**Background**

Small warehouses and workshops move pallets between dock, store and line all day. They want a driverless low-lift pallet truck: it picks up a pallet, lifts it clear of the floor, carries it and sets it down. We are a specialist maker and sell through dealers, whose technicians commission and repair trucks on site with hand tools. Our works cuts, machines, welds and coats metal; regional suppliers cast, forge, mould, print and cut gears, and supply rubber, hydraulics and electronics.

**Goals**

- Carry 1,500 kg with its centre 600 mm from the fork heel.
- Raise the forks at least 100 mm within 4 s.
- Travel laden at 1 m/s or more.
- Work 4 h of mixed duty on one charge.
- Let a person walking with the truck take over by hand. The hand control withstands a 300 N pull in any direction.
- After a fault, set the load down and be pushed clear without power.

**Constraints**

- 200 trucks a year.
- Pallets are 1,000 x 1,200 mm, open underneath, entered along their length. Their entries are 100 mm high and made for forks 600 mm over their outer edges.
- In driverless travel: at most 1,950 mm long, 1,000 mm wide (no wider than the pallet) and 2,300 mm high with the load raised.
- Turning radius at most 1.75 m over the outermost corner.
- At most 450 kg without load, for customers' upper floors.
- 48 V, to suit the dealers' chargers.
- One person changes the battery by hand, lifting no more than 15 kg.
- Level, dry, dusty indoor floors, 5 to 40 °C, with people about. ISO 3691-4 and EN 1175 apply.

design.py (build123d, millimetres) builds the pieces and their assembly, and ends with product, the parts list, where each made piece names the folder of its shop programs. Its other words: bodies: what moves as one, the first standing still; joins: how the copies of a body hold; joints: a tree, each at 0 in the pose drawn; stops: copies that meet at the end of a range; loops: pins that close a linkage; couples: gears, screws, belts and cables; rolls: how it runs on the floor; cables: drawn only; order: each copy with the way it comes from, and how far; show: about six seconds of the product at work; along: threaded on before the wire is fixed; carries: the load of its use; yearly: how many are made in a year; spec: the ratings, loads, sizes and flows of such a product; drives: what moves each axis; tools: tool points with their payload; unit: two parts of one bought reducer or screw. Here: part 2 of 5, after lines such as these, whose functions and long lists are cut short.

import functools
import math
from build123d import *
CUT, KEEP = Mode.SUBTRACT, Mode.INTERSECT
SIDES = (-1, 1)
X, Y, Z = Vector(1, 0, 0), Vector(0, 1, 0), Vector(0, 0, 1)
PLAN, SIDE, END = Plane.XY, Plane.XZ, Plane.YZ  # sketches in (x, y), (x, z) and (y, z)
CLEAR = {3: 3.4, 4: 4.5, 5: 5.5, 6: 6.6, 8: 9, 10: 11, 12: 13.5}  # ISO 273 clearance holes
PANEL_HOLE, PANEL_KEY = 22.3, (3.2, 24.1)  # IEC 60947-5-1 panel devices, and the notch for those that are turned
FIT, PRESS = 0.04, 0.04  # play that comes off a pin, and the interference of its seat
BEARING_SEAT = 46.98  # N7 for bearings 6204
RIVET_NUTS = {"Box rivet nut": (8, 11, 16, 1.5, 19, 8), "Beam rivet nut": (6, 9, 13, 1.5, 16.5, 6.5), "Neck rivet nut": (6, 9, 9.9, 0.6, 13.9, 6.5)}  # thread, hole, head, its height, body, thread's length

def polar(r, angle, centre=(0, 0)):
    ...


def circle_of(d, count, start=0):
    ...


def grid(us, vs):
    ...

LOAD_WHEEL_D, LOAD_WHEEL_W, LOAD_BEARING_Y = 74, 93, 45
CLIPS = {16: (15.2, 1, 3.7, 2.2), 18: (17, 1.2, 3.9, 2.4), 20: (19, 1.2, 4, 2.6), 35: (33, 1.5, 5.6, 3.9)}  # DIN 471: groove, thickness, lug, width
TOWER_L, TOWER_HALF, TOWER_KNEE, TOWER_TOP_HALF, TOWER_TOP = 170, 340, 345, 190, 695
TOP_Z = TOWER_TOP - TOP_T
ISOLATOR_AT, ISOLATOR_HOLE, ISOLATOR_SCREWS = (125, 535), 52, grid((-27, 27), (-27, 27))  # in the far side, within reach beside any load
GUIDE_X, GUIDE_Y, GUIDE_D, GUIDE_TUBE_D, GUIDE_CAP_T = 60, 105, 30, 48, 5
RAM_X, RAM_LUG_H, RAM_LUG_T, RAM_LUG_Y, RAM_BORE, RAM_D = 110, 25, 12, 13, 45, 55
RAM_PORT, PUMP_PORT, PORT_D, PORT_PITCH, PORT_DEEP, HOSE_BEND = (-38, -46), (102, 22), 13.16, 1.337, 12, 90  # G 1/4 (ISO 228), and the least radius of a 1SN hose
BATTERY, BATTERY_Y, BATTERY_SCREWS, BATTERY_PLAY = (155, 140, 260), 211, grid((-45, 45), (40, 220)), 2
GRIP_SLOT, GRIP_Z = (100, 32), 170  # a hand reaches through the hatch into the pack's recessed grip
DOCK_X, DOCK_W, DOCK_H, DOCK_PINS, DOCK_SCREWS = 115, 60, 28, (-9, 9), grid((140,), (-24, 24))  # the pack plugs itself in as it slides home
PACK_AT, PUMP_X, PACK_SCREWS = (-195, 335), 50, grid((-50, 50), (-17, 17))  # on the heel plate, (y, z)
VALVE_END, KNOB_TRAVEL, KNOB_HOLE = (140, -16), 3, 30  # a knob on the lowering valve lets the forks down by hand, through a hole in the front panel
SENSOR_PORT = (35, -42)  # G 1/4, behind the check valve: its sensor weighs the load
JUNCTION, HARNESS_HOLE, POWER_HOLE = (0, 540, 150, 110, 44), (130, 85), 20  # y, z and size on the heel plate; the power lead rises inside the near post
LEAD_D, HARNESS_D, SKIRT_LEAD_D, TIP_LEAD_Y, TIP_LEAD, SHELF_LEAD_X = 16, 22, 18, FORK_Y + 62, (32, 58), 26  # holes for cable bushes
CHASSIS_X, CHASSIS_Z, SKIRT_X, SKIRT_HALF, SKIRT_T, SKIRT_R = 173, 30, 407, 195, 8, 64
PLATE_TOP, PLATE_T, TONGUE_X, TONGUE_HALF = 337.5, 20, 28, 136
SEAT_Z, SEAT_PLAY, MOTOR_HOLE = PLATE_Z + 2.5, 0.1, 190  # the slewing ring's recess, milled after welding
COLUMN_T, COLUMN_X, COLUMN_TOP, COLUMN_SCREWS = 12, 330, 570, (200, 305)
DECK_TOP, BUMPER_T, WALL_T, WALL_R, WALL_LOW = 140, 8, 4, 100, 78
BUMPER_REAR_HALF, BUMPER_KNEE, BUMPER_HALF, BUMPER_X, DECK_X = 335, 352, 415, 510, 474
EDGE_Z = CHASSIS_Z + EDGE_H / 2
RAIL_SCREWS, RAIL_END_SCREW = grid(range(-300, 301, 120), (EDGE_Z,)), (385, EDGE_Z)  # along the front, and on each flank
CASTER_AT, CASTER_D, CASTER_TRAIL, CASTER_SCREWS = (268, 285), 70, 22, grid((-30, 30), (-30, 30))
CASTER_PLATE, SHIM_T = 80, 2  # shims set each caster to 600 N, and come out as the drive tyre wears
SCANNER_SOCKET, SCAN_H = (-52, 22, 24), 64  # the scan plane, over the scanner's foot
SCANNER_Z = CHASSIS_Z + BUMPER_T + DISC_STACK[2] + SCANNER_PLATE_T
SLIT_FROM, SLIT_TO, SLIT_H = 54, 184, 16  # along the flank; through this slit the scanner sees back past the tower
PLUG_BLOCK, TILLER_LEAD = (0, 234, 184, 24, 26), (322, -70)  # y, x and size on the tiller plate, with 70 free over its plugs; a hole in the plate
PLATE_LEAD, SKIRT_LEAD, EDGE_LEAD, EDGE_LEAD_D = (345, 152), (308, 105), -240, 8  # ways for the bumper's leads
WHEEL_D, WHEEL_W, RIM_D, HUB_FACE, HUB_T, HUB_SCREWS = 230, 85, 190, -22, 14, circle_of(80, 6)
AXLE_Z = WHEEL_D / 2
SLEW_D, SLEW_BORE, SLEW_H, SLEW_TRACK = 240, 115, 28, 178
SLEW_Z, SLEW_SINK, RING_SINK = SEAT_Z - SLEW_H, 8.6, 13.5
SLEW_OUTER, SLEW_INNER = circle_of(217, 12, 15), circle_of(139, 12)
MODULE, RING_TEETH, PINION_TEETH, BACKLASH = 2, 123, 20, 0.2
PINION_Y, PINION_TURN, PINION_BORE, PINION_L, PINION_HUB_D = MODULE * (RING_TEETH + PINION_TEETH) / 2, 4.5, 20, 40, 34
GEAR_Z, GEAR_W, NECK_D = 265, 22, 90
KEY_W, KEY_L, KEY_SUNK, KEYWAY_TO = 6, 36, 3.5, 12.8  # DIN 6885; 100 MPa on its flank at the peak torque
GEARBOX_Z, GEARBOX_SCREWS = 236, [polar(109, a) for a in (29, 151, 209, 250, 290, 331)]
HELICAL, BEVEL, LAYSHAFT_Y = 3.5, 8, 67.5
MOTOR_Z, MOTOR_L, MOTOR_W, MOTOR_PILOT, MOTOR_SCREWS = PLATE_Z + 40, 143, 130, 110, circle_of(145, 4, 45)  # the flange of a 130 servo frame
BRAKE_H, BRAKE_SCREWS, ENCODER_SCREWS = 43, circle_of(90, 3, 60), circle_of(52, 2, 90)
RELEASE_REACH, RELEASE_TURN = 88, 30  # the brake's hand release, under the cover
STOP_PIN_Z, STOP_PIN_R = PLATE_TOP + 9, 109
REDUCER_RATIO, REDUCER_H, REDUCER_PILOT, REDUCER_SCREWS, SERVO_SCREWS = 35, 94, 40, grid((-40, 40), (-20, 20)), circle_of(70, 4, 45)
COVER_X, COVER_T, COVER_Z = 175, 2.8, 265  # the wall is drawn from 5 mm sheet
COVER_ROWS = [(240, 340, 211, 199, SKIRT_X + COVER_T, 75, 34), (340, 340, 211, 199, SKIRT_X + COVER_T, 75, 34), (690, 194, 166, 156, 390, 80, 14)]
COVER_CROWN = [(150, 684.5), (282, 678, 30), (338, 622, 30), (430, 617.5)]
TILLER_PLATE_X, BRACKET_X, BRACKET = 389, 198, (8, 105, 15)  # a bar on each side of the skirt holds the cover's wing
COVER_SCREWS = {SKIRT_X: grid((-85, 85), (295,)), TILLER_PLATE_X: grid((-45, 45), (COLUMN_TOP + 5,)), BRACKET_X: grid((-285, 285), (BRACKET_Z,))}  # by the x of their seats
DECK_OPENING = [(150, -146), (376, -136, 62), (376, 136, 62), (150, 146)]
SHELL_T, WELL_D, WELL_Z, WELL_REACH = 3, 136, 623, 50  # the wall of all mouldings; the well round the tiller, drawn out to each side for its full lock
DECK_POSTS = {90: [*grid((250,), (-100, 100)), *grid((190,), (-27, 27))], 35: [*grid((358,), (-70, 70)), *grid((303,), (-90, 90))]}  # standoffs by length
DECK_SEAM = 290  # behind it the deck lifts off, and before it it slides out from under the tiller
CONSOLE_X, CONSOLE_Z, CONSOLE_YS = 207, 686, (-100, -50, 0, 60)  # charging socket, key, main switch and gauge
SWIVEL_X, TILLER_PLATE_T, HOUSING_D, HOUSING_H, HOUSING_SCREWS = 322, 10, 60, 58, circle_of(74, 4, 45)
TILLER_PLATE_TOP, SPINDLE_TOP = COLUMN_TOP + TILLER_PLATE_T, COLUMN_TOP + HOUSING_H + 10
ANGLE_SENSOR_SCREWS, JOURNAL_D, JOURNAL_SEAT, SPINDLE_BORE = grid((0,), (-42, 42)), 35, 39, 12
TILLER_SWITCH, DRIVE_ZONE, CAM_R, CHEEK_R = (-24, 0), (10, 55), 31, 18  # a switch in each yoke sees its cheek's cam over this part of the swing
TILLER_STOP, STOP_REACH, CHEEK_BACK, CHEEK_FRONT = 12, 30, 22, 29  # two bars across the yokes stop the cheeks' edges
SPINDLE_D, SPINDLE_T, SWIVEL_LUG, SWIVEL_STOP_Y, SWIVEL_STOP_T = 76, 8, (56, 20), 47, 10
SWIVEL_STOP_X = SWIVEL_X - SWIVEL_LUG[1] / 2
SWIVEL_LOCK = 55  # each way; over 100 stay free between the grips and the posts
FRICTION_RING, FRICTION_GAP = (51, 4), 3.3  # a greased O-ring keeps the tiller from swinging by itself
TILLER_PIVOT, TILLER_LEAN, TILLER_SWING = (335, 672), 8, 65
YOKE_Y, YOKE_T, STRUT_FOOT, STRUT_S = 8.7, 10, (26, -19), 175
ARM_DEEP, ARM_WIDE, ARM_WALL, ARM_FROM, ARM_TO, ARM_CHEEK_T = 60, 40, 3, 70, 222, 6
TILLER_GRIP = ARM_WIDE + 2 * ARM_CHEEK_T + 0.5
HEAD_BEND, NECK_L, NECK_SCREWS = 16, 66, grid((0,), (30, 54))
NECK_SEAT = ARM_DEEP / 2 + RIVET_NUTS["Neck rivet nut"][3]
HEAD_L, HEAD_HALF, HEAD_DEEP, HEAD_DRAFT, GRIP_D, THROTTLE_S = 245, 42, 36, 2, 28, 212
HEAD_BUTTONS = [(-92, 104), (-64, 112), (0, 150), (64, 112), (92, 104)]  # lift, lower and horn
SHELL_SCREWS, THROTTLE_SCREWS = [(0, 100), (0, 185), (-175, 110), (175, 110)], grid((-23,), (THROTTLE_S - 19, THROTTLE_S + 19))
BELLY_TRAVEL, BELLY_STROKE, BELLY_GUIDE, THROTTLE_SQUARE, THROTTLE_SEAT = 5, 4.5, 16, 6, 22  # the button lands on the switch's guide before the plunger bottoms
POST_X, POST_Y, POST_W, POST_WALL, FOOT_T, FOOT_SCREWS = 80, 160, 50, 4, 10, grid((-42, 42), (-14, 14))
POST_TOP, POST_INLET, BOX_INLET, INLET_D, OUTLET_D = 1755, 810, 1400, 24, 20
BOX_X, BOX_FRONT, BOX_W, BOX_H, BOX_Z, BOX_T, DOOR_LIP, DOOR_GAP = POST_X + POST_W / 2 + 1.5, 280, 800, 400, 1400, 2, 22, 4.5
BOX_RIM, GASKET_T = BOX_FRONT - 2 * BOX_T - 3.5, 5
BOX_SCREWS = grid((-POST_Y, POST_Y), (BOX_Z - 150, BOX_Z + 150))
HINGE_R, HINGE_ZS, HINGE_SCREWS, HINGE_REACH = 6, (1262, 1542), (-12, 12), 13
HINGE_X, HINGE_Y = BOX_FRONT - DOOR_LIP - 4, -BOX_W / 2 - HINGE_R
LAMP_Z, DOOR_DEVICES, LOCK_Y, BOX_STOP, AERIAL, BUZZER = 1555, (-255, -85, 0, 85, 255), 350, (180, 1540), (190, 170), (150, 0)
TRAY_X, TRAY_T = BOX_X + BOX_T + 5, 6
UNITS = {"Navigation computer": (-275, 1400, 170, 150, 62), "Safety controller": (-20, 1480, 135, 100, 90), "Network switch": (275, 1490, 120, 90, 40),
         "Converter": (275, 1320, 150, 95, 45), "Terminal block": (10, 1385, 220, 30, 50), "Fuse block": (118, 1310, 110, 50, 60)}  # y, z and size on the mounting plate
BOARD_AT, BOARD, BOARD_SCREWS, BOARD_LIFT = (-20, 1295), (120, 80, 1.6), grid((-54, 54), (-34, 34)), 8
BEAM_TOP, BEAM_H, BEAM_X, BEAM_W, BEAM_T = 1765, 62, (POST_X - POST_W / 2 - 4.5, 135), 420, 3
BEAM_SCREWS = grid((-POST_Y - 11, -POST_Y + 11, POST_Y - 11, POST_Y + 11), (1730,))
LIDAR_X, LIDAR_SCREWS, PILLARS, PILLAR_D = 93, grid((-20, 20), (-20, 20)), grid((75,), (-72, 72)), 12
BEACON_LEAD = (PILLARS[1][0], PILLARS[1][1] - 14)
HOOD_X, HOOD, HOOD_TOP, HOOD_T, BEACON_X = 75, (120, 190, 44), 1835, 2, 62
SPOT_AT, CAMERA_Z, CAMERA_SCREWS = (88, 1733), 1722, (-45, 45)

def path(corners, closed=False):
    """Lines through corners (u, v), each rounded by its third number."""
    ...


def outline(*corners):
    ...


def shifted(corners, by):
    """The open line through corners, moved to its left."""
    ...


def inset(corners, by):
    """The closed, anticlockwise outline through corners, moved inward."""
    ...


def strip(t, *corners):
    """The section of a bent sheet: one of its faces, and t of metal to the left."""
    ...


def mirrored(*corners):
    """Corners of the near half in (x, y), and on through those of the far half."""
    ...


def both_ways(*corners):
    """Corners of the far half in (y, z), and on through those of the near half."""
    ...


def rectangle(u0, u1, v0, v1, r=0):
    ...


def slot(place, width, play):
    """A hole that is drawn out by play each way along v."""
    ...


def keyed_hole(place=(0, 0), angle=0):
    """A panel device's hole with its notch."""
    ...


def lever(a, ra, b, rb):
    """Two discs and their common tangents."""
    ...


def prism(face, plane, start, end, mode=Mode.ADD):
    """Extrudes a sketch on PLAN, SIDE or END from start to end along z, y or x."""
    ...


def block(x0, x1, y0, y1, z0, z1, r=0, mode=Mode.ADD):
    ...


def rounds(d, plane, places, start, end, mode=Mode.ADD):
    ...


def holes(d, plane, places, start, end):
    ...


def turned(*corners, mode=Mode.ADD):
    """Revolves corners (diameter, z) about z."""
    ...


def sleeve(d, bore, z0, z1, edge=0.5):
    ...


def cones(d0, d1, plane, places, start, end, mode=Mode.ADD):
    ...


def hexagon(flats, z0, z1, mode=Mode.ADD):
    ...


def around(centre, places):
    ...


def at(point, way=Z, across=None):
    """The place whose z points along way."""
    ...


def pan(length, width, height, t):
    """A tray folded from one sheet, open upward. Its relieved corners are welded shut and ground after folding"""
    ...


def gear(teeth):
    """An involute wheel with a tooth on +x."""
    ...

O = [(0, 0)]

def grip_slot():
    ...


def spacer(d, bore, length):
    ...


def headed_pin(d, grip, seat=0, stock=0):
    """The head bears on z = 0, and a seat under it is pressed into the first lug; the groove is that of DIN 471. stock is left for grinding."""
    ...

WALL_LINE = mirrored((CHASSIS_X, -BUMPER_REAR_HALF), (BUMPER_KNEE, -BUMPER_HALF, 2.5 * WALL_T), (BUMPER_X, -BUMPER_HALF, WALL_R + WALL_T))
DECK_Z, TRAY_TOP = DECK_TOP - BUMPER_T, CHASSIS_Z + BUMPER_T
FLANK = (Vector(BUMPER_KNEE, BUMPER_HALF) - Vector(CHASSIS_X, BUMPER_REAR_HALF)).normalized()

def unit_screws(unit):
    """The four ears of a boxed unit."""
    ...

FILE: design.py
def make_bumper_wall():
    level, a = SCANNER_Z + SCAN_H, SLIT_H / 2
    slit = outline((SLIT_FROM, -a, 4), (SLIT_TO + 70, -a), (SLIT_TO + 70, DECK_Z - level), (SLIT_TO, DECK_Z - level), (SLIT_TO, a), (SLIT_FROM, a, 4))
    with BuildPart() as wall:
        prism(strip(WALL_T, *WALL_LINE), PLAN, CHASSIS_Z, DECK_Z)
        prism(outline((BUMPER_KNEE + 8, DECK_Z), (BUMPER_KNEE + 48, WALL_LOW, 12), (BUMPER_X, WALL_LOW), (BUMPER_X, DECK_Z)), SIDE, -BUMPER_HALF, BUMPER_HALF, CUT)  # the scanners' slot
        for s in SIDES:
            way = Vector(FLANK.X, s * FLANK.Y)
            extrude(Plane((CHASSIS_X, s * BUMPER_REAR_HALF, level), x_dir=way, z_dir=way.cross(Z)) * slit, amount=40, both=True, mode=CUT)
        holes(4, END, RAIL_SCREWS, BUMPER_X - WALL_T, BUMPER_X)
        holes(4, SIDE, [RAIL_END_SCREW], -BUMPER_HALF, BUMPER_HALF)
        holes(EDGE_LEAD_D, END, [(EDGE_LEAD, EDGE_Z)], BUMPER_X - WALL_T, BUMPER_X)
    return wall.part


def make_bumper_rib():
    with BuildPart() as rib:
        block(0, BUMPER_T, 0, BUMPER_REAR_HALF - SKIRT_HALF - WALL_T, TRAY_TOP, DECK_Z)
    return rib.part


# Steered drive unit

def make_ring_gear():
    with BuildPart() as wheel:
        top = GEAR_Z + GEAR_W
        turned((NECK_D + 2, GEAR_Z), (230, GEAR_Z), (230, top), (164, top), (164, SLEW_Z), (SLEW_BORE - FIT, SLEW_Z), (SLEW_BORE - FIT, SLEW_Z + 3.5), (SLEW_BORE - 1, SLEW_Z + 4),
               (NECK_D, SLEW_Z + 4), (NECK_D, GEAR_Z + 1))
        prism(Face(gear(RING_TEETH).outer_wire(), [Wire.make_circle(112)]), PLAN, GEAR_Z, top)
        holes(CLEAR[8], PLAN, SLEW_INNER, GEAR_Z, SLEW_Z)
        holes(14, PLAN, SLEW_INNER, GEAR_Z, GEAR_Z + RING_SINK)
        holes(10, PLAN, GEARBOX_SCREWS, GEAR_Z, top)
    return wheel.part


def make_steering_pinion():
    with BuildPart() as wheel:
        prism(gear(PINION_TEETH), PLAN, 0, GEAR_W + 2)
        sleeve(PINION_HUB_D, 0, GEAR_W, PINION_L)
        turned((0, 0), (PINION_BORE, 0), (PINION_BORE, PINION_L - 0.5), (PINION_BORE + 1, PINION_L), (0, PINION_L), mode=CUT)
        block(0, KEYWAY_TO, -KEY_W / 2, KEY_W / 2, 0, PINION_L, mode=CUT)  # DIN 6885 keyway
    return wheel.part


def make_motor_ring():
    with BuildPart() as ring:
        turned((NECK_D + 5, SEAT_Z - 4), (SLEW_BORE - 1, SEAT_Z - 4), (SLEW_BORE - FIT, SEAT_Z - 3.5), (SLEW_BORE - FIT, SEAT_Z), (164, SEAT_Z), (176, SEAT_Z + 6), (176, MOTOR_Z - 1), (174, MOTOR_Z),
               (MOTOR_PILOT + 1, MOTOR_Z), (MOTOR_PILOT, MOTOR_Z - 0.5), (MOTOR_PILOT, MOTOR_Z - 3.5), (NECK_D + 5, MOTOR_Z - 3.5))
        holes(CLEAR[8], PLAN, SLEW_INNER[1::2], SEAT_Z, MOTOR_Z)
        holes(14, PLAN, SLEW_INNER[1::2], MOTOR_Z - 12, MOTOR_Z)
        holes(8, PLAN, MOTOR_SCREWS, MOTOR_Z - 23, MOTOR_Z)
        holes(12, END, [(0, STOP_PIN_Z)], 0, 90)
    return ring.part


def make_wheel_hub():
    half, back = WHEEL_W / 2, HUB_FACE - HUB_T
    with BuildPart() as hub:
        turned((51, back), (160, back), (170, -half), (RIM_D - 2, -half), (RIM_D + 0.2, 1 - half), (RIM_D + 0.2, half - 3), (RIM_D - 2, half), (170, half), (170, HUB_FACE, 3), (51, HUB_FACE), (50, HUB_FACE - 0.5), (50, back + 0.5))
        holes(CLEAR[10], PLAN, HUB_SCREWS, back, HUB_FACE)
    return hub.part


# Cover and deck

def hood(wall):
    """All that lies more than wall inside the cover's skin."""
    def level(z, wing, rear, front, nose, corner, cove):
        line = mirrored((COVER_X - 20, -wing - 1), (COVER_X + 22, -wing + 1, 12), (COVER_X + 30 + cove / 2, -rear, cove), (nose, -front, corner))
        return Pos(0, 0, z) * outline(*shifted(line, wall))

    crown = shifted(COVER_CROWN, -wall)
    with BuildPart() as solid:
        loft([level(*row) for row in COVER_ROWS], ruled=True)
        prism(outline(*crown, (crown[-1][0], 720), (crown[0][0], 720)), SIDE, -TOWER_HALF, TOWER_HALF, CUT)
        fillet([e for e in solid.edges() if e.bounding_box().min.Z > 600 and e.bounding_box().max.X > COVER_X and e.bounding_box().size.Y + e.bounding_box().size.X > 1
                and (abs(e.center().Y) > 60 or e.center().X > 380)], 9 - wall)
        flare = 2 * math.tan(math.radians(30))
        for seat in (TILLER_PLATE_X, BRACKET_X):  # flat seats for the screws
            cones(22 + flare * wall, 22 + flare * (wall + 20), END, COVER_SCREWS[seat], seat + COVER_T - wall, seat + COVER_T - wall + 20, CUT)
    return solid.part


def make_drive_cover():
    with BuildPart() as cover:
        add(hood(0))
        add(hood(COVER_T), mode=CUT)
        block(COVER_X, 500, -400, 400, COVER_Z, 800, mode=KEEP)
        prism(outline(*DECK_OPENING), PLAN, 600, 700, CUT)
        for seat, places in COVER_SCREWS.items():
            holes(CLEAR[6], END, places, seat - 1, seat + 2 * COVER_T)
    return cover.part


def deck_form(wall):
    """All that lies more than wall under the deck's face."""
    crown = shifted(COVER_CROWN, -wall)
    console = [(COVER_X + 8, -123, 12), (CONSOLE_X + 24, -123, 12), (CONSOLE_X + 24, 123, 12), (COVER_X + 8, 123, 12)]
    with BuildPart() as solid:
        prism(outline(*crown, (crown[-1][0], 590), (crown[0][0], 590)), SIDE, -175, 175)
        loft([Pos(0, 0, CONSOLE_Z - wall - drop) * inset(console, wall - drop / 4) for drop in (0, 12)], ruled=True)
        loft([Pos(0, 0, z) * slot((SWIVEL_X, 0), WELL_D + 2 * wall + draft, WELL_REACH) for z, draft in ((WELL_Z - wall, 0), (700, 7))], ruled=True, mode=CUT)
        for length, places in DECK_POSTS.items():
            cones(12 + 2 * wall, 15 + 2 * wall, PLAN, places, TILLER_PLATE_TOP + length + SHELL_T - wall, TILLER_PLATE_TOP + length + 20, CUT)
    return solid.part


def deck_skin(side):
    """The deck behind its seam or before it."""
    far = DECK_SEAM + side * (DECK_SEAM - COVER_X)
    add(deck_form(0))
    add(deck_form(SHELL_T), mode=CUT)
    prism(outline(*shifted(DECK_OPENING, 1.5)), PLAN, 600, 720, KEEP)
    prism(outline((DECK_SEAM + side * 0.2, 600), (far, 600), (far, 720), (DECK_SEAM + side * 1.4, 720)), SIDE, -150, 150, KEEP)
    holes(CLEAR[5], PLAN, sum(DECK_POSTS.values(), []), 600, 720)


def make_top_deck():
    with BuildPart() as deck:
        deck_skin(-1)
        holes(SPINDLE_D + 3, PLAN, [(SWIVEL_X, 0)], 600, 720)
        holes(PANEL_HOLE, PLAN, grid((CONSOLE_X,), CONSOLE_YS), 600, 720)
        for y in CONSOLE_YS[1:3]:
            prism(keyed_hole((CONSOLE_X, y)), PLAN, 600, 720, CUT)
    return deck.part


def make_tiller_deck():
    """Its slots for the tiller's housing and the swivel's stops are open to the rear."""
    r = HOUSING_D / 2 + 1.5
    with BuildPart() as deck:
        deck_skin(1)
        block(DECK_SEAM - 2 * r, SWIVEL_X + r, -r, r, 600, 720, r, CUT)
        for s in SIDES:
            block(DECK_SEAM - 5, SWIVEL_STOP_X + 1.5, *sorted((s * (SWIVEL_STOP_Y - 1.5), s * (SWIVEL_STOP_Y + SWIVEL_STOP_T + 1.5))), 600, 720, 1.5, CUT)
    return deck.part


# Tiller

ARM_PLACE = Pos(TILLER_PIVOT[0], 0, TILLER_PIVOT[1]) * Rot(0, TILLER_LEAN, 0)
HEAD_PLACE = ARM_PLACE * Pos(0, 0, ARM_TO) * Rot(0, HEAD_BEND, 0)
HEAD_LINE = both_ways((29, 10, 12), (40, 70, 6), (122, 84, 16), (116, 122, 14), (HEAD_HALF, 146, 8), (HEAD_HALF, HEAD_L, 12))


def make_tiller_plate():
    with BuildPart() as plate:
        prism(outline(*mirrored((COVER_X + 5, -118, 8), (TILLER_PLATE_X, -118, 60))), PLAN, COLUMN_TOP, TILLER_PLATE_TOP)
        holes(6, END, COVER_SCREWS[TILLER_PLATE_X], TILLER_PLATE_X - 14, TILLER_PLATE_X)
        holes(HOUSING_D + 0.3, PLAN, [(SWIVEL_X, 0)], COLUMN_TOP, TILLER_PLATE_TOP)
        block(COVER_X - 20, COVER_X + 29, 60, 92, COLUMN_TOP, TILLER_PLATE_TOP, 10, CUT)  # cable way
        holes(LEAD_D, PLAN, [TILLER_LEAD], COLUMN_TOP, TILLER_PLATE_TOP)
        holes(4, PLAN, [p[::-1] for p in unit_screws(PLUG_BLOCK)], COLUMN_TOP, TILLER_PLATE_TOP)
        holes(CLEAR[6], PLAN, grid(COLUMN_SCREWS, (-GUIDE_Y, GUIDE_Y)), COLUMN_TOP, TILLER_PLATE_TOP)
        holes(6, PLAN, around((SWIVEL_X, 0), HOUSING_SCREWS), COLUMN_TOP, TILLER_PLATE_TOP)
        holes(5, PLAN, sum(DECK_POSTS.values(), []), COLUMN_TOP, TILLER_PLATE_TOP)
        holes(4, PLAN, around((SWIVEL_X, 0), ANGLE_SENSOR_SCREWS), COLUMN_TOP, TILLER_PLATE_TOP)
    return plate.part


def make_tiller_housing():
    d, h, t, seat = HOUSING_D, HOUSING_H, TILLER_PLATE_T, JOURNAL_SEAT
    ledge = SPINDLE_TOP - SPINDLE_T - COLUMN_TOP - FRICTION_GAP
    with BuildPart() as housing:  # one bore for both flanged bushes
        turned((48, 0), (d - 1, 0), (d, 0.5), (d, t), (88, t), (88, t + 7.5), (87, t + 8), (d, t + 8), (d, ledge - 0.3), (d - 0.6, ledge), (FRICTION_RING[0], ledge), (FRICTION_RING[0], h),
               (seat + 1, h), (seat, h - 0.5), (seat, 2.5), (seat + 1, 2), (48, 2))
        holes(CLEAR[6], PLAN, HOUSING_SCREWS, t, t + 8)
    return housing.part


def make_tiller_spindle():
    top, d, (groove, clip) = SPINDLE_TOP - COLUMN_TOP, JOURNAL_D - FIT, CLIPS[JOURNAL_D][:2]
    with BuildPart() as spindle:
        turned((SPINDLE_BORE, top), (SPINDLE_D - 1, top), (SPINDLE_D, top - 0.5), (SPINDLE_D, top - SPINDLE_T), (d, top - SPINDLE_T), (d, -0.2), (groove, -0.2), (groove, -0.3 - clip), (d, -0.3 - clip),
               (d, -4), (d - 1, -4.5), (18, -4.5), (18, -14), (16, -15), (SPINDLE_BORE, -15))
    return spindle.part


def make_swivel_lug():
    """A fan whose edges lie flat on the stops at full lock."""
    reach, half, spread = SWIVEL_LUG[0], SWIVEL_LUG[1] / 2, 90 - SWIVEL_LOCK
    with BuildPart() as plate:
        prism(outline(*mirrored(swung(0, -half, spread), (*swung(reach, -half, spread), 2), (reach, -half))), PLAN, 0, SPINDLE_T)
        holes(SPINDLE_D, PLAN, O, 0, SPINDLE_T)
    return plate.part


def make_swivel_stop():
    height = SPINDLE_TOP - 1 - TILLER_PLATE_TOP
    with BuildPart() as plate:
        prism(outline((-36, 0), (0, 0), (0, height), (-12, height, 4)), SIDE, -SWIVEL_STOP_T / 2, SWIVEL_STOP_T / 2)
    return plate.part


def swung(u, v, angle):
    """Where a point of the tiller lies about its pivot when it leans by angle."""
    return polar(math.hypot(u, v), math.degrees(math.atan2(v, u)) - angle)


def make_tiller_yoke():
    foot, a, near, far = SPINDLE_TOP - TILLER_PIVOT[1], TILLER_STOP, STOP_REACH, STOP_REACH + TILLER_STOP
    lower = [swung(u, v, TILLER_LEAN + TILLER_SWING) for u, v in ((CHEEK_FRONT + a, far), (CHEEK_FRONT + a, near), (CHEEK_FRONT - 8, near))]  # the stop bars' seats
    upper = [swung(u, v, TILLER_LEAN) for u, v in ((-CHEEK_BACK, near), (-CHEEK_BACK - a, near), (-CHEEK_BACK - a, far), (-CHEEK_BACK - a - 7, far))]
    with BuildPart() as plate:
        prism(outline((-34, foot), (20, foot), (24, foot + 0.8), (lower[0][0], foot + 0.8), *lower, (10, 20, 20), *upper), SIDE, 0, YOKE_T)
        holes(18, SIDE, O, 0, YOKE_T)
        holes(6, SIDE, [STRUT_FOOT], 0, YOKE_T)
        holes(8, SIDE, [TILLER_SWITCH], 0, YOKE_T)  # M8 x 1
    return plate.part


def make_tiller_stop():
    a, half = TILLER_STOP / 2, ARM_WIDE / 2 + ARM_CHEEK_T
    with BuildPart() as bar:
        block(-a, a, -half, half, -a, a)
    return bar.part


def make_tiller_cheek():
    on, off = (180 + TILLER_LEAN + swing for swing in DRIVE_ZONE)
    cam = [polar(CAM_R, angle) for angle in (on, (on + off) / 2, off)]
    with BuildPart() as plate:
        prism(outline((12, -12), (CHEEK_FRONT, 18, 20), (CHEEK_FRONT, STOP_REACH + 20, 20), (CHEEK_BACK, 135, 15), (-CHEEK_BACK, 135, 15), (-CHEEK_BACK, 20, 10), (-15, 6)), SIDE, 0, ARM_CHEEK_T)
        rounds(2 * CHEEK_R, SIDE, O, 0, ARM_CHEEK_T)
        prism(Face(Wire([Edge.make_three_point_arc(*cam), *path([cam[2], (0, 0), cam[0]]).edges()])), SIDE, 0, ARM_CHEEK_T)
        holes(16, SIDE, O, 0, ARM_CHEEK_T)
    return plate.part


def arm_tube(start, end, mitre_at, keep):
    a, b = ARM_DEEP / 2, ARM_WIDE / 2
    block(-a, a, -b, b, start, end, 2 * ARM_WALL)
    block(ARM_WALL - a, a - ARM_WALL, ARM_WALL - b, b - ARM_WALL, start, end, ARM_WALL, CUT)
    rise = keep * ARM_DEEP * math.tan(math.radians(HEAD_BEND / 2))
    prism(outline((-ARM_DEEP, mitre_at - rise), (ARM_DEEP, mitre_at + rise), (ARM_DEEP, mitre_at - keep * 20), (-ARM_DEEP, mitre_at - keep * 20)), SIDE, -b, b, CUT)


def make_tiller_arm():
    with BuildPart() as tube:
        arm_tube(ARM_FROM, ARM_TO + 10, ARM_TO, -1)
        holes(6, SIDE, [(0, STRUT_S)], -ARM_WIDE, ARM_WIDE)
    return tube.part


def make_tiller_neck():
    with BuildPart() as tube:
        arm_tube(-10, NECK_L, 0, 1)
        holes(RIVET_NUTS["Neck rivet nut"][1], END, NECK_SCREWS, -ARM_DEEP, ARM_DEEP)
    return tube.part


def make_tiller_pin():
    return headed_pin(16, TILLER_GRIP, ARM_CHEEK_T)


def head_form(side, wall):
    """All that lies more than wall inside a shell of the tiller head. z runs along the head; the shells part on x = 0, and the buttons face -x."""
    deep = HEAD_DEEP - wall
    with BuildPart() as solid:
        loft([Pos(side * x, 0, 0) * (END * inset(HEAD_LINE, wall + HEAD_DRAFT * x / HEAD_DEEP)) for x in (0, deep)], ruled=True)
        fillet(solid.edges().group_by(Axis.X)[min(-side, 0)], 8 - wall)
        if side > 0:  # the back falls away behind the button pads
            prism(outline(*shifted(mirrored((9, -130), (12, -66, 12), (HEAD_DEEP + 8, -36)), wall), (-1, 130), (-1, -130)), PLAN, 0, HEAD_L, KEEP)
        for s in SIDES:  # hand grips
            loop = END * path([(s * 20, 168), (s * 182, 168, 42), (s * 168, 52, 42), (s * 22, 36)])
            sweep(Plane(loop @ 0, x_dir=Z, z_dir=loop % 0) * Face(Wire.make_circle(GRIP_D / 2 - wall)), loop)
        block(*sorted((0, -side * GRIP_D)), -250, 250, 0, HEAD_L, mode=CUT)
        cones(13 + 2 * wall, 14 + 2 * wall, END, NECK_SCREWS, side * (NECK_SEAT + SHELL_T - wall), side * (HEAD_DEEP + 1), CUT)
        if side > 0:
            cones(9 + 1.5 * wall, 10.5 + 1.5 * wall, END, SHELL_SCREWS, SHELL_T - wall, HEAD_DEEP + 1, CUT)
    return solid.part


def head_notches():
    """The openings that the two shells share."""
    a, b = ARM_DEEP / 2 + 0.1, ARM_WIDE / 2 + 0.2
    with BuildPart() as notches:
        prism(outline((-a, -b, 5), (0, -b - 1.4), (a, -b, 5), (a, b, 5), (0, b + 1.4), (-a, b, 5)), PLAN, 0, 18)
        rounds(12.6, SIDE, [(0, THROTTLE_S)], -HEAD_HALF - 5, HEAD_HALF + 5)
        rounds(16.3, PLAN, O, HEAD_L - 10, HEAD_L + 5)
    return notches.part


def head_shell(side):
    add(head_form(side, 0))
    add(head_form(side, SHELL_T), mode=CUT)
    prism(outline((0, HEAD_L - SHELL_T - 0.85), (side * 12, HEAD_L - SHELL_T - 1), (side * 12, HEAD_L), (0, HEAD_L)), SIDE, -13, 13)  # the belly switch's seat
    add(head_notches(), mode=CUT)
    holes(CLEAR[6], END, NECK_SCREWS, -HEAD_DEEP, HEAD_DEEP)


def make_front_shell():
    with BuildPart() as shell:
        head_shell(-1)
        cones(7.6, 8.2, END, SHELL_SCREWS[:2], 0, 1 - HEAD_DEEP)
        cones(8, 8.5, END, SHELL_SCREWS[2:], 0, 2 - GRIP_D / 2)
        cones(3.6, 3, END, SHELL_SCREWS[:2], 0, SHELL_T - 0.6 - HEAD_DEEP, CUT)
        cones(3.5, 3.3, END, SHELL_SCREWS[2:], 0, 0.3 + SHELL_T - GRIP_D / 2, CUT)
        holes(16.3, END, HEAD_BUTTONS, -HEAD_DEEP, 0)
    return shell.part


def make_rear_shell():
    with BuildPart() as shell:
        head_shell(1)
        holes(4.6, END, SHELL_SCREWS, 0, SHELL_T)
        cones(6.4, 6.8, END, THROTTLE_SCREWS, THROTTLE_SEAT, HEAD_DEEP - 2)
        cones(2.5, 2.3, END, THROTTLE_SCREWS, THROTTLE_SEAT, HEAD_DEEP - SHELL_T, CUT)
    return shell.part


def make_throttle_wing():
    with BuildPart() as wing:
        prism(outline((-42, -6, 5), (0, -17, 30), (42, -6, 5), (42, 6, 5), (0, 17, 30), (-42, 6, 5)), PLAN, 0, 30)
        fillet(wing.edges().group_by(Axis.Z)[-1], 4)
        rounds(12, PLAN, O, -5, 0)
        block(-3.1, 3.1, -3.1, 3.1, -5, 16, mode=CUT)
        holes(CLEAR[3], PLAN, O, 16, 30)
        holes(7, PLAN, O, 20, 30)
    return wing.part


def make_throttle_shaft():
    half, a = HEAD_HALF + 16.5, THROTTLE_SQUARE / 2
    with BuildPart() as bar:
        block(-a, a, -a, a, -half, half)
        holes(3, PLAN, O, -half, 9 - half)
        holes(3, PLAN, O, half - 9, half)
    return bar.part


def make_belly_button():
    with BuildPart() as cap:
        prism(outline((-44, 0), (44, 0), (44, 16, 12), (0, 30, 70), (-44, 22, 12)), SIDE, 4 - HEAD_HALF, HEAD_HALF - 4)
        fillet([e for s in SIDES for e in cap.edges().group_by(Axis.Y)[min(s, 0)] if e.center().Z > 1], 6)
        prism(outline((-41, 0), (41, 0), (41, 13.8, 9), (0, 26.8, 67), (-41, 19.5, 9)), SIDE, 8 - HEAD_HALF, HEAD_HALF - 8, CUT)
        for s in SIDES:  # the skirts run on the shells: they guide the button, and keep it from turning
            block(*sorted((s * (HEAD_DEEP + 0.3), s * 44)), -30, 30, -26, 0, 2)
        rounds(16, PLAN, O, BELLY_GUIDE + BELLY_STROKE - BELLY_TRAVEL - 1, 27)
        holes(10.2, PLAN, O, 0, 24)
    return cap.part


# Posts, control box and sensor head

def post(cables):
    a, foot = POST_W / 2, TOWER_TOP + FOOT_T
    with BuildPart() as tube:
        block(-a, a, -a, a, foot, POST_TOP, 1.5 * POST_WALL)
        block(POST_WALL - a, a - POST_WALL, POST_WALL - a, a - POST_WALL, foot, POST_TOP, POST_WALL / 2, CUT)
        holes(RIVET_NUTS["Box rivet nut"][1], END, [(0, z) for _, z in BOX_SCREWS[:2]], 0, a)
        holes(RIVET_NUTS["Beam rivet nut"][1], END, [(y - POST_Y, z) for y, z in BEAM_SCREWS[2:]], -a, 0)
        holes(INLET_D, END, [(0, BOX_INLET)], 0, a)
        holes(OUTLET_D, SIDE, [(SPOT_AT[0] - POST_X, SPOT_AT[1])], -a, a)  # the head's leads
        if cables:
            holes(INLET_D, SIDE, [(0, POST_INLET)], -a, 0)
    return tube.part


def make_near_post():
    return post(False)


def make_far_post():
    return post(True)


def make_post_foot():
    with BuildPart() as foot:
        block(-55, 55, -29, 29, 0, FOOT_T, 6)
        holes(CLEAR[8], PLAN, FOOT_SCREWS, 0, FOOT_T)
        holes(POWER_HOLE, PLAN, O, 0, FOOT_T)  # vent and cable way
    return foot.part


BODY_W, BODY_H = BOX_W - 2 * DOOR_GAP, BOX_H - 2 * DOOR_GAP


def leaf_screws(way):
    return [(HINGE_X + way * HINGE_REACH, z + dz) for z in HINGE_ZS for dz in HINGE_SCREWS]

def make_control_box():
    with BuildPart() as box:
        add(at((BOX_X, 0, BOX_Z), X) * pan(BODY_W, BODY_H, BOX_RIM - BOX_X, BOX_T))
        holes(CLEAR[8], END, BOX_SCREWS, BOX_X, BOX_X + BOX_T)
        holes(INLET_D + 1, END, grid((-POST_Y, POST_Y), (BOX_INLET,)), BOX_X, BOX_X + BOX_T)
        holes(5.4, SIDE, leaf_screws(-1), -BOX_W, 0)  # clinch nuts
        prism(keyed_hole(BOX_STOP), SIDE, -BOX_W, BOX_W, CUT)
        holes(PANEL_HOLE, PLAN, [BUZZER], BOX_Z - BOX_H, BOX_Z)
        holes(16.3, PLAN, [AERIAL], BOX_Z, BOX_Z + BOX_H)
    return box.part


def rim(inset, width, start, end):
    a, b = BODY_W / 2 - inset, BODY_H / 2 - inset
    with BuildPart() as ring:
        prism(rectangle(-a, a, BOX_Z - b, BOX_Z + b, 2), END, start, end)
        prism(rectangle(width - a, a - width, BOX_Z - b + width, BOX_Z + b - width, 6), END, start, end, CUT)
    return ring.part


def make_box_frame():
    return rim(0, 20, BOX_RIM, BOX_RIM + BOX_T)


def make_door_gasket():
    return rim(4, 12, BOX_RIM + BOX_T, BOX_RIM + BOX_T + GASKET_T)


def make_box_door():
    with BuildPart() as door:
        add(at((BOX_FRONT, 0, BOX_Z), -X) * pan(BOX_W, BOX_H, DOOR_LIP, BOX_T))
        holes(PANEL_HOLE, END, grid(DOOR_DEVICES, (LAMP_Z,)), BOX_FRONT - BOX_T, BOX_FRONT)
        prism(keyed_hole((LOCK_Y, BOX_Z), -90), END, BOX_FRONT - BOX_T, BOX_FRONT, CUT)
        holes(5.4, SIDE, leaf_screws(1), -BOX_W, 0)  # clinch nuts
    return door.part


def make_mounting_plate():
    with BuildPart() as plate:
        prism(rectangle(-370, 370, BOX_Z - 172, BOX_Z + 172, 6), END, TRAY_X, TRAY_X + TRAY_T)
        holes(CLEAR[8], END, BOX_SCREWS, TRAY_X, TRAY_X + TRAY_T)
        holes(INLET_D, END, grid((-POST_Y, POST_Y), (BOX_INLET,)), TRAY_X, TRAY_X + TRAY_T)
        holes(4, END, [p for unit in UNITS.values() for p in unit_screws(unit)], TRAY_X, TRAY_X + TRAY_T)
        holes(3, END, around(BOARD_AT, BOARD_SCREWS), TRAY_X, TRAY_X + TRAY_T)
    return plate.part


def make_plate_spacer():
    return spacer(18, CLEAR[8], TRAY_X - BOX_X - BOX_T)


def make_io_board():
    with BuildPart() as board:
        block(-BOARD[0] / 2, BOARD[0] / 2, -BOARD[1] / 2, BOARD[1] / 2, 0, BOARD[2])
        holes(3.2, PLAN, BOARD_SCREWS, 0, BOARD[2])
    return board.part


def make_head_beam():
    with BuildPart() as beam:
        add(at((sum(BEAM_X) / 2, 0, BEAM_TOP), -Z) * pan(BEAM_X[1] - BEAM_X[0], BEAM_W, BEAM_H, BEAM_T))
        holes(CLEAR[6], END, BEAM_SCREWS, BEAM_X[0], BEAM_X[0] + BEAM_T)
        holes(CLEAR[4], END, grid(CAMERA_SCREWS, (CAMERA_Z,)), BEAM_X[1] - BEAM_T, BEAM_X[1])
        holes(12, END, [(0, CAMERA_Z)], BEAM_X[1] - BEAM_T, BEAM_X[1])  # the camera's plug
        prism(keyed_hole(SPOT_AT), SIDE, -BEAM_W, BEAM_W, CUT)
        holes(CLEAR[4], PLAN, around((LIDAR_X, 0), LIDAR_SCREWS), BEAM_TOP - BEAM_T, BEAM_TOP)
        holes(CLEAR[6], PLAN, PILLARS, BEAM_TOP - BEAM_T, BEAM_TOP)
        holes(16, PLAN, [(LIDAR_X, 0)], BEAM_TOP - BEAM_T, BEAM_TOP)
        holes(8, PLAN, [BEACON_LEAD], BEAM_TOP - BEAM_T, BEAM_TOP)
    return beam.part


def make_hood_pillar():
    length = HOOD_TOP - HOOD_T - BEAM_TOP
    with BuildPart() as pillar:
        rounds(PILLAR_D, PLAN, O, 0, length)
        holes(6, PLAN, O, 0, 14)
        holes(6, PLAN, O, length - 14, length)
    return pillar.part


def make_lidar_hood():
    with BuildPart() as cover:
        add(at((HOOD_X, 0, HOOD_TOP), -Z) * pan(*HOOD, HOOD_T))
        holes(CLEAR[6], PLAN, PILLARS, HOOD_TOP - HOOD_T, HOOD_TOP)
        holes(PANEL_HOLE, PLAN, [(BEACON_X, 0)], HOOD_TOP - HOOD_T, HOOD_TOP)
    return cover.part


# Standard parts

SOCKET = {3: 2.5, 4: 3, 5: 4, 6: 5, 8: 6, 10: 8}


def screw(d, length, head, key):
    with BuildPart() as part:
        turned((0, -length), (d - 1, -length), (d, 0.5 - length), (d, 0), *head, (0, head[-1][1]))
        hexagon(key, head[-1][1] * 0.45, head[-1][1], CUT)
    return part.part


@functools.cache
def cap_screw(d, length):
    head = {3: 5.5, 4: 7, 5: 8.5, 6: 10, 8: 13, 10: 16}[d]
    return screw(d, length, [(head, 0), (head, 0.9 * d), (head - 0.2 * d, d)], SOCKET[d])


@functools.cache
def button_screw(d, length):
    head = {3: 5.7, 4: 7.6, 5: 9.5, 6: 10.5, 8: 14, 10: 17.5}[d]
    return screw(d, length, [(head, 0), (head, 0.08 * d), (head * 0.8, 0.36 * d), (head * 0.48, 0.55 * d)], SOCKET[d] * 0.75)


@functools.cache
def tapping_screw(d, length):
    head, high = {2.9: (5.6, 2.4), 4.2: (8, 3.1)}[d]
    return screw(d, length, [(head, 0), (head, high / 2), (0.7 * head, high)], 0.7 * d)


@functools.cache
def nut(d, flats, height):
    with BuildPart() as part:
        hexagon(flats, 0, height)
        holes(d, PLAN, O, 0, height)
    return part.part


@functools.cache
def ring(d, bore, length):
    with BuildPart() as part:
        sleeve(d, bore, 0, length, min(0.3, (d - bore) / 8, length / 4))
    return part.part


@functools.cache
def flanged_bush(bore, d, length, flange):
    """The flange bears on z = 0."""
    t = (d - bore) / 2
    with BuildPart() as bush:
        turned((bore + 1, t), (flange, t), (flange, 0), (d, 0), (d, t + 0.6 - length), (d - 0.4, t - length), (bore, t - length), (bore, t - 0.5))
    return bush.part


@functools.cache
def snap_bush(d, grip, rim=2):
    """A split cable bush. The flange bears on z = 0, and the barb springs out behind the wall."""
    with BuildPart() as bush:
        turned((d - 1, 1), (d + 2 * rim, 1), (d + 2 * rim, 0), (d, 0), (d, -grip), (d + 0.8, -grip), (d - 0.8, -grip - 2), (d - 2, -grip - 2), (d - 2, 0.5))
        block(0, d, -1.4, 1.4, -grip - 2, 1, mode=CUT)
    return bush.part


def rivet_nut(name):
    """As sold; once set it is shorter and has a collar behind the wall"""
    d, hole, head, high, body, thread_l = RIVET_NUTS[name]
    with BuildPart() as part:
        turned((1.15 * d, high), (head, high), (head, 0), (hole - 0.1, 0), (hole - 0.1, 0.4 - body), (hole - 0.9, -body), (d, -body), (d, thread_l - body), (1.15 * d, thread_l - body))
    return part.part


def make_friction_ring():
    bore, cord = FRICTION_RING
    with BuildPart() as part:
        Torus((bore + cord) / 2, cord / 2)
    return part.part


@functools.cache
def circlip(d):
    groove, t, lug_h, width = CLIPS[d]
    with BuildPart() as clip:
        rounds(groove + 1.6 * width, PLAN, [(0, 0.2 * width)], 0, t)
        block(-5, 5, -groove / 2 - lug_h + 0.6, 0, 0, t, 1)
        holes(groove, PLAN, O, 0, t)
        block(-1.6, 1.6, -d, 0, 0, t, mode=CUT)
    return clip.part


def make_clinch_nut():
    with BuildPart() as part:
        turned((4, -0.9), (5.4, -0.9), (5.4, 0), (7.9, 0), (7.9, 2), (4, 2))
    return part.part


def key_outline(z):
    return rectangle(-KEY_W / 2, KEY_W / 2, z + 2, z + 2 + KEY_L, KEY_W / 2)


def make_pinion_key():
    with BuildPart() as key:
        prism(key_outline(0), END, PINION_BORE / 2 - KEY_SUNK, PINION_BORE / 2 - KEY_SUNK + KEY_W)
    return key.part


def hole_plug(d, head, wall):
    with BuildPart() as plug:
        turned((0, 0.8), (head - 1, 0.8), (head, 0), (d, 0), (d, -wall), (d + 0.8, -wall), (d - 0.8, -wall - 2), (d - 2, -wall - 2), (d - 2, -0.5), (0, -0.5))
    return plug.part


# Wheels

def make_load_wheel():
    half, seat, bore = LOAD_WHEEL_W / 2, LOAD_BEARING_Y - 14, BEARING_SEAT
    with BuildPart() as wheel:
        turned((bore, -half), (LOAD_WHEEL_D, -half, 4), (LOAD_WHEEL_D, half, 4), (bore, half), (bore, seat), (40, seat), (40, -seat), (bore, -seat))
    return wheel.part


def make_drive_tyre():
    half = WHEEL_W / 2
    with BuildPart() as tyre:
        turned((RIM_D, -half), (WHEEL_D, -half, 6), (WHEEL_D, half, 6), (RIM_D, half))
    return tyre.part


def make_caster_plate():
    a, top = CASTER_PLATE / 2, DECK_Z - SHIM_T
    with BuildPart() as plate:
        block(-a, a, -a, a, top - 8, top, 8)
        turned((0, top - 8), (62, top - 8), (62, 114), (24, 114), (24, 101.9), (32, 101.9), (32, 97), (0, 97))
        holes(8, PLAN, CASTER_SCREWS, top - 8, top)
    return plate.part


def make_caster_fork():
    axle = (-CASTER_TRAIL, CASTER_D / 2)
    with BuildPart() as fork:
        rounds(60, PLAN, O, 102, 113.9)
        for s in SIDES:
            prism(outline((-14, 103), (14, 103), (36, 62, 8), (32, 44, 8), (axle[0] - 2, axle[1] - 13, 10), (axle[0] - 16, axle[1] + 4, 10), (8, 62, 10)), SIDE, *sorted((s * 20.5, s * 25.5)))
        rounds(12, SIDE, [axle, (26, 54)], -21, 21)
        prism(rectangle(-16, 30, 74, 79), SIDE, -21, 21)
        for z in range(79, 94, 5):
            sleeve(30, 0, z, z + 5, 1.5)
        holes(24.1, PLAN, O, 102, 114)
    return fork.part


def make_caster_wheel():
    with BuildPart() as wheel:
        turned((12.1, -20.2), (30, -20.2), (32, -20), (CASTER_D, -20, 5), (CASTER_D, 20, 5), (32, 20), (30, 20.2), (12.1, 20.2))
    return wheel.part


# Drive unit, about the steering axis

def slewing_ring(outer):
    track, v, mid = SLEW_TRACK, 7.9, SLEW_Z + SLEW_H / 2
    gap, rim_d = (0.2, SLEW_D) if outer else (0, SLEW_BORE)
    with BuildPart() as part:  # the V is the rollers' track
        turned((track + gap, SLEW_Z), (rim_d, SLEW_Z), (rim_d, SEAT_Z), (track + gap, SEAT_Z), (track + gap, mid + v), (track + gap + 2 * v, mid), (track + gap, mid - v))
        holes(CLEAR[8] if outer else 8, PLAN, SLEW_OUTER if outer else SLEW_INNER, SLEW_Z, SEAT_Z)
        if outer:
            holes(14, PLAN, SLEW_OUTER, SLEW_Z, SLEW_Z + SLEW_SINK)
    return part.part


def make_gearbox_case():
    axle, layshaft = [(0, AXLE_Z)], [(0, LAYSHAFT_Y)]
    with BuildPart() as case:
        prism(lever(axle[0], 86, (0, GEARBOX_Z - 32), 58), SIDE, 48, 104)
        fillet(case.edges().group_by(Axis.Y)[-1], 12)
        rounds(100, SIDE, axle, -8, 48)
        rounds(238, PLAN, O, GEARBOX_Z, GEAR_Z)
        rounds(120, PLAN, layshaft, GEARBOX_Z, GEAR_Z - 2)
        rounds(NECK_D - FIT, PLAN, O, GEAR_Z, MOTOR_Z - 12)
        holes(162, SIDE, axle, 55, 94.1)
        holes(45.1, SIDE, axle, -8, 100.1)
        holes(109, PLAN, layshaft, 242.9, 258.1)
        holes(22.1, PLAN, layshaft, 172, 261.1)
        holes(38.1, PLAN, O, 241.9, MOTOR_Z)
        holes(46, PLAN, O, 289.9, 300.1)
        holes(CLEAR[10], PLAN, GEARBOX_SCREWS, GEARBOX_Z, GEAR_Z)
    return case.part


def keyed(d, z0, z1, play=0, mode=Mode.ADD):
    """A motor shaft with its feather key."""
    rounds(d + play, PLAN, O, z0, z1, mode)
    block(0, d / 2 + 2 + play, -2.5 - play / 2, 2.5 + play / 2, z0, z1, mode=mode)


def make_gearbox_input():
    with BuildPart() as shaft:
        turned((0, 242), (29.5, 242), (29.5, 262), (38, 262), (38, 290), (45, 290), (45, 300), (38, 300), (38, MOTOR_Z - 12), (0, MOTOR_Z - 12))
        keyed(19, MOTOR_Z - 42, MOTOR_Z, 0.04, CUT)
    return shaft.part


def make_gearbox_layshaft():
    with BuildPart() as shaft:
        turned((0, 174), (18, 174), (22, 194), (22, 243), (104.5, 243), (104.5, 258), (22, 258), (22, 261), (0, 261))
    return shaft.part


def make_gearbox_output():
    with BuildPart() as shaft:
        turned((0, -35), (49, -35), (50 - FIT, -34.5), (50 - FIT, HUB_FACE), (110, HUB_FACE), (110, -8.1), (45, -8.1), (45, 79), (156, 79), (156, 94), (45, 94), (45, 100), (0, 100))
        holes(10, PLAN, HUB_SCREWS, HUB_FACE, -8.1)
    return shaft.part


def servo_stator(width, length, flange, pilot, screws, screw_d, shaft, core):
    a = width / 2
    with BuildPart() as stator:
        block(-a, a, -a, a, 0, length, width / 14)
        for x, y in screws:  # the corners are cut back for the screws
            prism(Pos(x * 1.14, y * 1.14) * rectangle(-a / 4 - 1, a / 4 + 1, -a / 4 - 1, a / 4 + 1, a / 7), PLAN, flange, length, CUT)
        for s in SIDES:  # cooling ribs
            for k in (-2, -1, 0, 1, 2):
                block(k * a / 5 - a / 24, k * a / 5 + a / 24, *sorted((s * a, s * a * 0.93)), flange + 6, length * 0.7, mode=CUT)
        rounds(pilot - FIT, PLAN, O, -3, 0)
        holes(shaft + 0.1, PLAN, O, -3, length - 4)
        holes(core + 1, PLAN, O, flange - 0.1, length * 0.75 + 0.1)
        holes(CLEAR[screw_d], PLAN, screws, 0, flange)
    return stator.part


def make_traction_stator():
    with BuildPart() as stator:
        add(servo_stator(MOTOR_W, MOTOR_L, 14, MOTOR_PILOT, MOTOR_SCREWS, 8, 24, 72))
        block(-88, -MOTOR_W / 2, -22, 22, 70, 120, 3)  # terminal box
        holes(24.1, PLAN, O, 0, MOTOR_L)
        holes(5, PLAN, BRAKE_SCREWS, MOTOR_L - 12, MOTOR_L)
    return stator.part


def make_traction_rotor():
    with BuildPart() as rotor:
        turned((0, -4), (24, -4), (24, 14), (72, 14), (72, MOTOR_L * 0.75), (24, MOTOR_L * 0.75), (24, MOTOR_L), (0, MOTOR_L))
        keyed(19, -40, -4)
        keyed(14, MOTOR_L, MOTOR_L + 20)
        rounds(8, PLAN, O, MOTOR_L + 20, MOTOR_L + BRAKE_H - 1)
    return rotor.part


def make_brake_body():
    with BuildPart() as brake:
        turned((30, 0), (103, 0), (103, 6), (100, 6), (100, 14), (103, 14), (103, BRAKE_H - 2), (99, BRAKE_H), (20, BRAKE_H), (20, 20), (30, 20), (30, 13.1), (78, 13.1), (78, 5.9), (30, 5.9))
        holes(CLEAR[5], PLAN, BRAKE_SCREWS, 0, BRAKE_H)
        holes(10, PLAN, BRAKE_SCREWS, BRAKE_H - 6, BRAKE_H)
        holes(3, PLAN, ENCODER_SCREWS, BRAKE_H - 9, BRAKE_H)
    return brake.part


def make_brake_lever():
    """Its ring turns in the brake's groove; ramps lift the armature, and hold it off in a notch."""
    with BuildPart() as release:
        rounds(108, PLAN, O, 6.2, 13.8)
        block(0, RELEASE_REACH, -7, 7, 6.2, 13.8, 6)
        holes(100.2, PLAN, O, 6, 14)
    return release.part


def make_brake_disc():
    with BuildPart() as disc:
        turned((0, 1), (28, 1), (28, 6), (77, 6), (77, 13), (28, 13), (28, 19), (0, 19))
        keyed(14, 0, 20, 0.04, CUT)
    return disc.part


def make_traction_encoder():
    with BuildPart() as encoder:
        block(-6, 6, -31, 31, 0, 3, 5)
        sleeve(42, 0, 0, 16, 1)
        holes(CLEAR[3], PLAN, ENCODER_SCREWS, 0, 3)
    return encoder.part


PINION_Z = GEAR_Z - 1 - PLATE_TOP


def make_reducer_case():
    nose = PINION_Z + PINION_L + 2
    with BuildPart() as case:
        block(-50, 50, -30, 30, 0, 10, 5)
        rounds(60, PLAN, O, 10, 56)
        block(-30, 30, -30, 30, 56, REDUCER_H, 4)
        rounds(REDUCER_PILOT - 0.1, PLAN, O, nose, 0)
        turned((0, nose), (25.1, nose), (25.1, 9.9), (46, 9.9), (46, 40.1), (24.1, 40.1), (24.1, 45.9), (34, 45.9), (34, 52.1), (24.1, 52.1), (24.1, REDUCER_H - 4), (50, REDUCER_H - 4), (50, REDUCER_H), (0, REDUCER_H), mode=CUT)
        holes(CLEAR[6], PLAN, REDUCER_SCREWS, 0, 10)
        holes(5, PLAN, SERVO_SCREWS, REDUCER_H - 12, REDUCER_H)
    return case.part


def make_reducer_output():
    shoulder = PINION_Z + PINION_L
    with BuildPart() as shaft:
        turned((0, PINION_Z + 0.5), (PINION_BORE - 0.02, PINION_Z + 0.5), (PINION_BORE - 0.02, shoulder), (25, shoulder), (25, 10), (45, 10), (45, 40), (0, 40))
        prism(key_outline(PINION_Z), END, PINION_BORE / 2 - KEY_SUNK, PINION_BORE, CUT)
        holes(5, PLAN, O, PINION_Z, PINION_Z + 14)
    return shaft.part


def make_reducer_input():
    with BuildPart() as shaft:
        turned((0, 40.5), (24, 40.5), (24, 46), (33, 46), (33, 52), (24, 52), (24, REDUCER_H - 6), (0, REDUCER_H - 6))
        keyed(14, REDUCER_H - 32, REDUCER_H, 0.04, CUT)
    return shaft.part


def make_steering_stator():
    with BuildPart() as stator:
        add(servo_stator(60, 97, 8, 50, SERVO_SCREWS, 5, 17, 30))
        block(-42, -30, -14, 14, 72, 94, 2)  # plug
        holes(11, PLAN, O, 90, 97)  # way out for the second shaft end
    return stator.part


def make_steering_rotor():
    with BuildPart() as rotor:
        turned((0, -4), (17, -4), (17, 8), (30, 8), (30, 97 * 0.75), (17, 97 * 0.75), (17, 92), (0, 92))
        rounds(10, PLAN, O, 92, 98)
        hexagon(8, 98, 110)  # a spanner straightens the wheel without power
        keyed(14, -30, -4)
    return rotor.part


# Hydraulics

RAM_TOP, RAM_FOOT = TOP_Z - RAM_LUG_H, PLATE_TOP + RAM_LUG_H


def ram_eye(z, way):
    rounds(40, SIDE, [(0, z)], -12.5, 12.5)
    block(-16, 16, -12.5, 12.5, *sorted((z, z + way * 26)))
    holes(20.1, SIDE, [(0, z)], -12.5, 12.5)


def make_cylinder_barrel():
    with BuildPart() as barrel:
        turned((0, -24), (RAM_D - 4, -24), (RAM_D, -26), (RAM_D, -248), (RAM_D - 4, -250), (25.1, -250), (25.1, -198), (RAM_BORE, -198), (RAM_BORE, -42), (0, -42))
        ram_eye(0, -1)
        rounds(21, SIDE, [(0, RAM_PORT[1])], RAM_PORT[0], -RAM_BORE / 2 - 2)
        holes(PORT_D, SIDE, [(0, RAM_PORT[1])], RAM_PORT[0], RAM_PORT[0] + PORT_DEEP)
    return barrel.part


def make_cylinder_rod():
    length = RAM_TOP - RAM_FOOT
    with BuildPart() as rod:
        turned((0, -44), (RAM_BORE - 0.1, -44), (RAM_BORE - 0.1, -74), (25, -74), (25, 24 - length), (0, 24 - length))
        ram_eye(-length, 1)
    return rod.part


def make_power_pack():
    """x stands out from the heel plate."""
    end, valve = VALVE_END[0], [(VALVE_END[1], 0)]
    with BuildPart() as part:
        block(0, 6, -58, 58, -25, 25)
        block(0, 96, -42, 42, -25, 25)
        rounds(36, END, valve, 96, end)  # lowering valve
        holes(8.1, END, valve, end - 14, end)
        holes(12.1, END, valve, end - 14, end - 6)
        holes(PORT_D, SIDE, [(SENSOR_PORT[0], 0)], SENSOR_PORT[1], SENSOR_PORT[1] + PORT_DEEP)
        prism(Pos(70, 0) * outline(*circle_of(20, 6)), SIDE, -56, -42)  # relief valve
        rounds(21, END, [(PUMP_PORT[1], 0)], 96, PUMP_PORT[0])
        holes(PORT_D, END, [(PUMP_PORT[1], 0)], PUMP_PORT[0] - PORT_DEEP, PUMP_PORT[0])
        with Locations((PUMP_X, 0, 0)):
            add(pump_motor())
            add(oil_tank())
        holes(CLEAR[6], END, PACK_SCREWS, 0, 6)
    return part.part


def make_lowering_knob():
    """The valve ends on z = 0; its spring shuts it again when the knob is let go."""
    with BuildPart() as knob:
        turned((0, -9), (12, -9), (12, -6.1), (8, -6.1), (8, KNOB_TRAVEL), (22, KNOB_TRAVEL), (22, 10, 2), (0, 10))
    return knob.part


def make_pressure_sensor():
    with BuildPart() as sensor:
        rounds(PORT_D, PLAN, O, -10, 0)
        hexagon(19, 0, 8)
        turned((0, 8), (18, 8), (18, 38), (12, 38), (12, 48), (0, 48))
    return sensor.part


def make_hose_banjo():
    """With its hollow bolt and sealing rings; it bears on z = 0, and the hose leaves along y."""
    with BuildPart() as banjo:
        turned((0, -10), (PORT_D, -10), (PORT_D, 0), (20, 0), (24, 3), (24, 15), (20, 18), (0, 18))
        hexagon(19, 18, 24)
        rounds(9, SIDE, [(0, 9)], 10, 22)
        rounds(15, SIDE, [(0, 9)], 22, 48)
    return banjo.part


def make_hose_end():
    with BuildPart() as fitting:
        rounds(PORT_D, PLAN, O, -10, 0)
        hexagon(19, 0, 8)
        turned((0, 8), (9, 8), (9, 12), (15, 12), (15, 38), (0, 38))
    return fitting.part


def pump_motor():
    with BuildPart() as motor:
        turned((0, 25), (82, 25), (82, 37), (79, 37), (79, 140), (82, 140), (82, 165, 5), (0, 165))
        rounds(8, PLAN, grid((-18, 18), (10,)), 165, 177)
    return motor.part


def oil_tank():
    with BuildPart() as tank:
        turned((0, -160), (88, -160, 10), (88, -35), (78, -35), (78, -25), (0, -25))
        rounds(20, END, [(0, -52)], 42, 58)  # G 3/8 breather
    return tank.part


# Electrical units

def make_battery():
    a, b, h = BATTERY[0] / 2, BATTERY[1] / 2, BATTERY[2]
    with BuildPart() as pack:
        block(-a, a, -b, b, 0, h, 6)
        block(DOCK_X - a, a, -DOCK_W / 2 - 3, DOCK_W / 2 + 3, h - DOCK_H, h, mode=CUT)
        holes(8.2, END, grid(DOCK_PINS, (h + BATTERY_PLAY - DOCK_H / 2,)), DOCK_X - a - 17, DOCK_X - a)  # finger-proof sockets
        prism(Pos(0, GRIP_Z) * grip_slot(), END, -a, 26 - a, CUT)
        block(4 - a, 26 - a, -GRIP_SLOT[0] / 2, GRIP_SLOT[0] / 2, GRIP_Z, GRIP_Z + 36, mode=CUT)  # room for the fingers behind the grip's lip
        block(-50, 14, -GRIP_SLOT[0] / 2, GRIP_SLOT[0] / 2, h - 32, h, 10, CUT)  # the carrying handle lies sunk in the top
        block(-26, -10, -GRIP_SLOT[0] / 2, GRIP_SLOT[0] / 2, h - 8, h)
        holes(6, END, BATTERY_SCREWS, -a, 12 - a)
    return pack.part


def make_battery_plug():
    """It hangs under z = 0; its contacts float by 2."""
    with BuildPart() as plug:
        block(DOCK_X + 1, BATTERY[0], -DOCK_W / 2, DOCK_W / 2, -DOCK_H, 0, 3)
        rounds(8, END, grid(DOCK_PINS, (-DOCK_H / 2,)), DOCK_X - 15, DOCK_X + 1)
        holes(5, PLAN, DOCK_SCREWS, -10, 0)
    return plug.part


def make_isolator():
    """Its flange bears on z = 0; the studs lie under a cover behind the wall."""
    with BuildPart() as body:
        block(-34, 34, -34, 34, 0, 4, 6)
        turned((0, -60), (ISOLATOR_HOLE - 2, -60, 4), (ISOLATOR_HOLE - 2, 14, 2), (0, 14))
        turned((0, -12.1), (16.1, -12.1), (16.1, -7.9), (12.1, -7.9), (12.1, 14), (0, 14), mode=CUT)
        holes(CLEAR[5], PLAN, ISOLATOR_SCREWS, 0, 4)
    return body.part


def make_isolator_knob():
    with BuildPart() as knob:
        turned((0, -12), (16, -12), (16, -8), (12, -8), (12, 14.1), (44, 14.1), (44, 20, 2), (0, 20))
        prism(rectangle(-26, 26, 16, 40, 6), SIDE, -6, 6)
    return knob.part
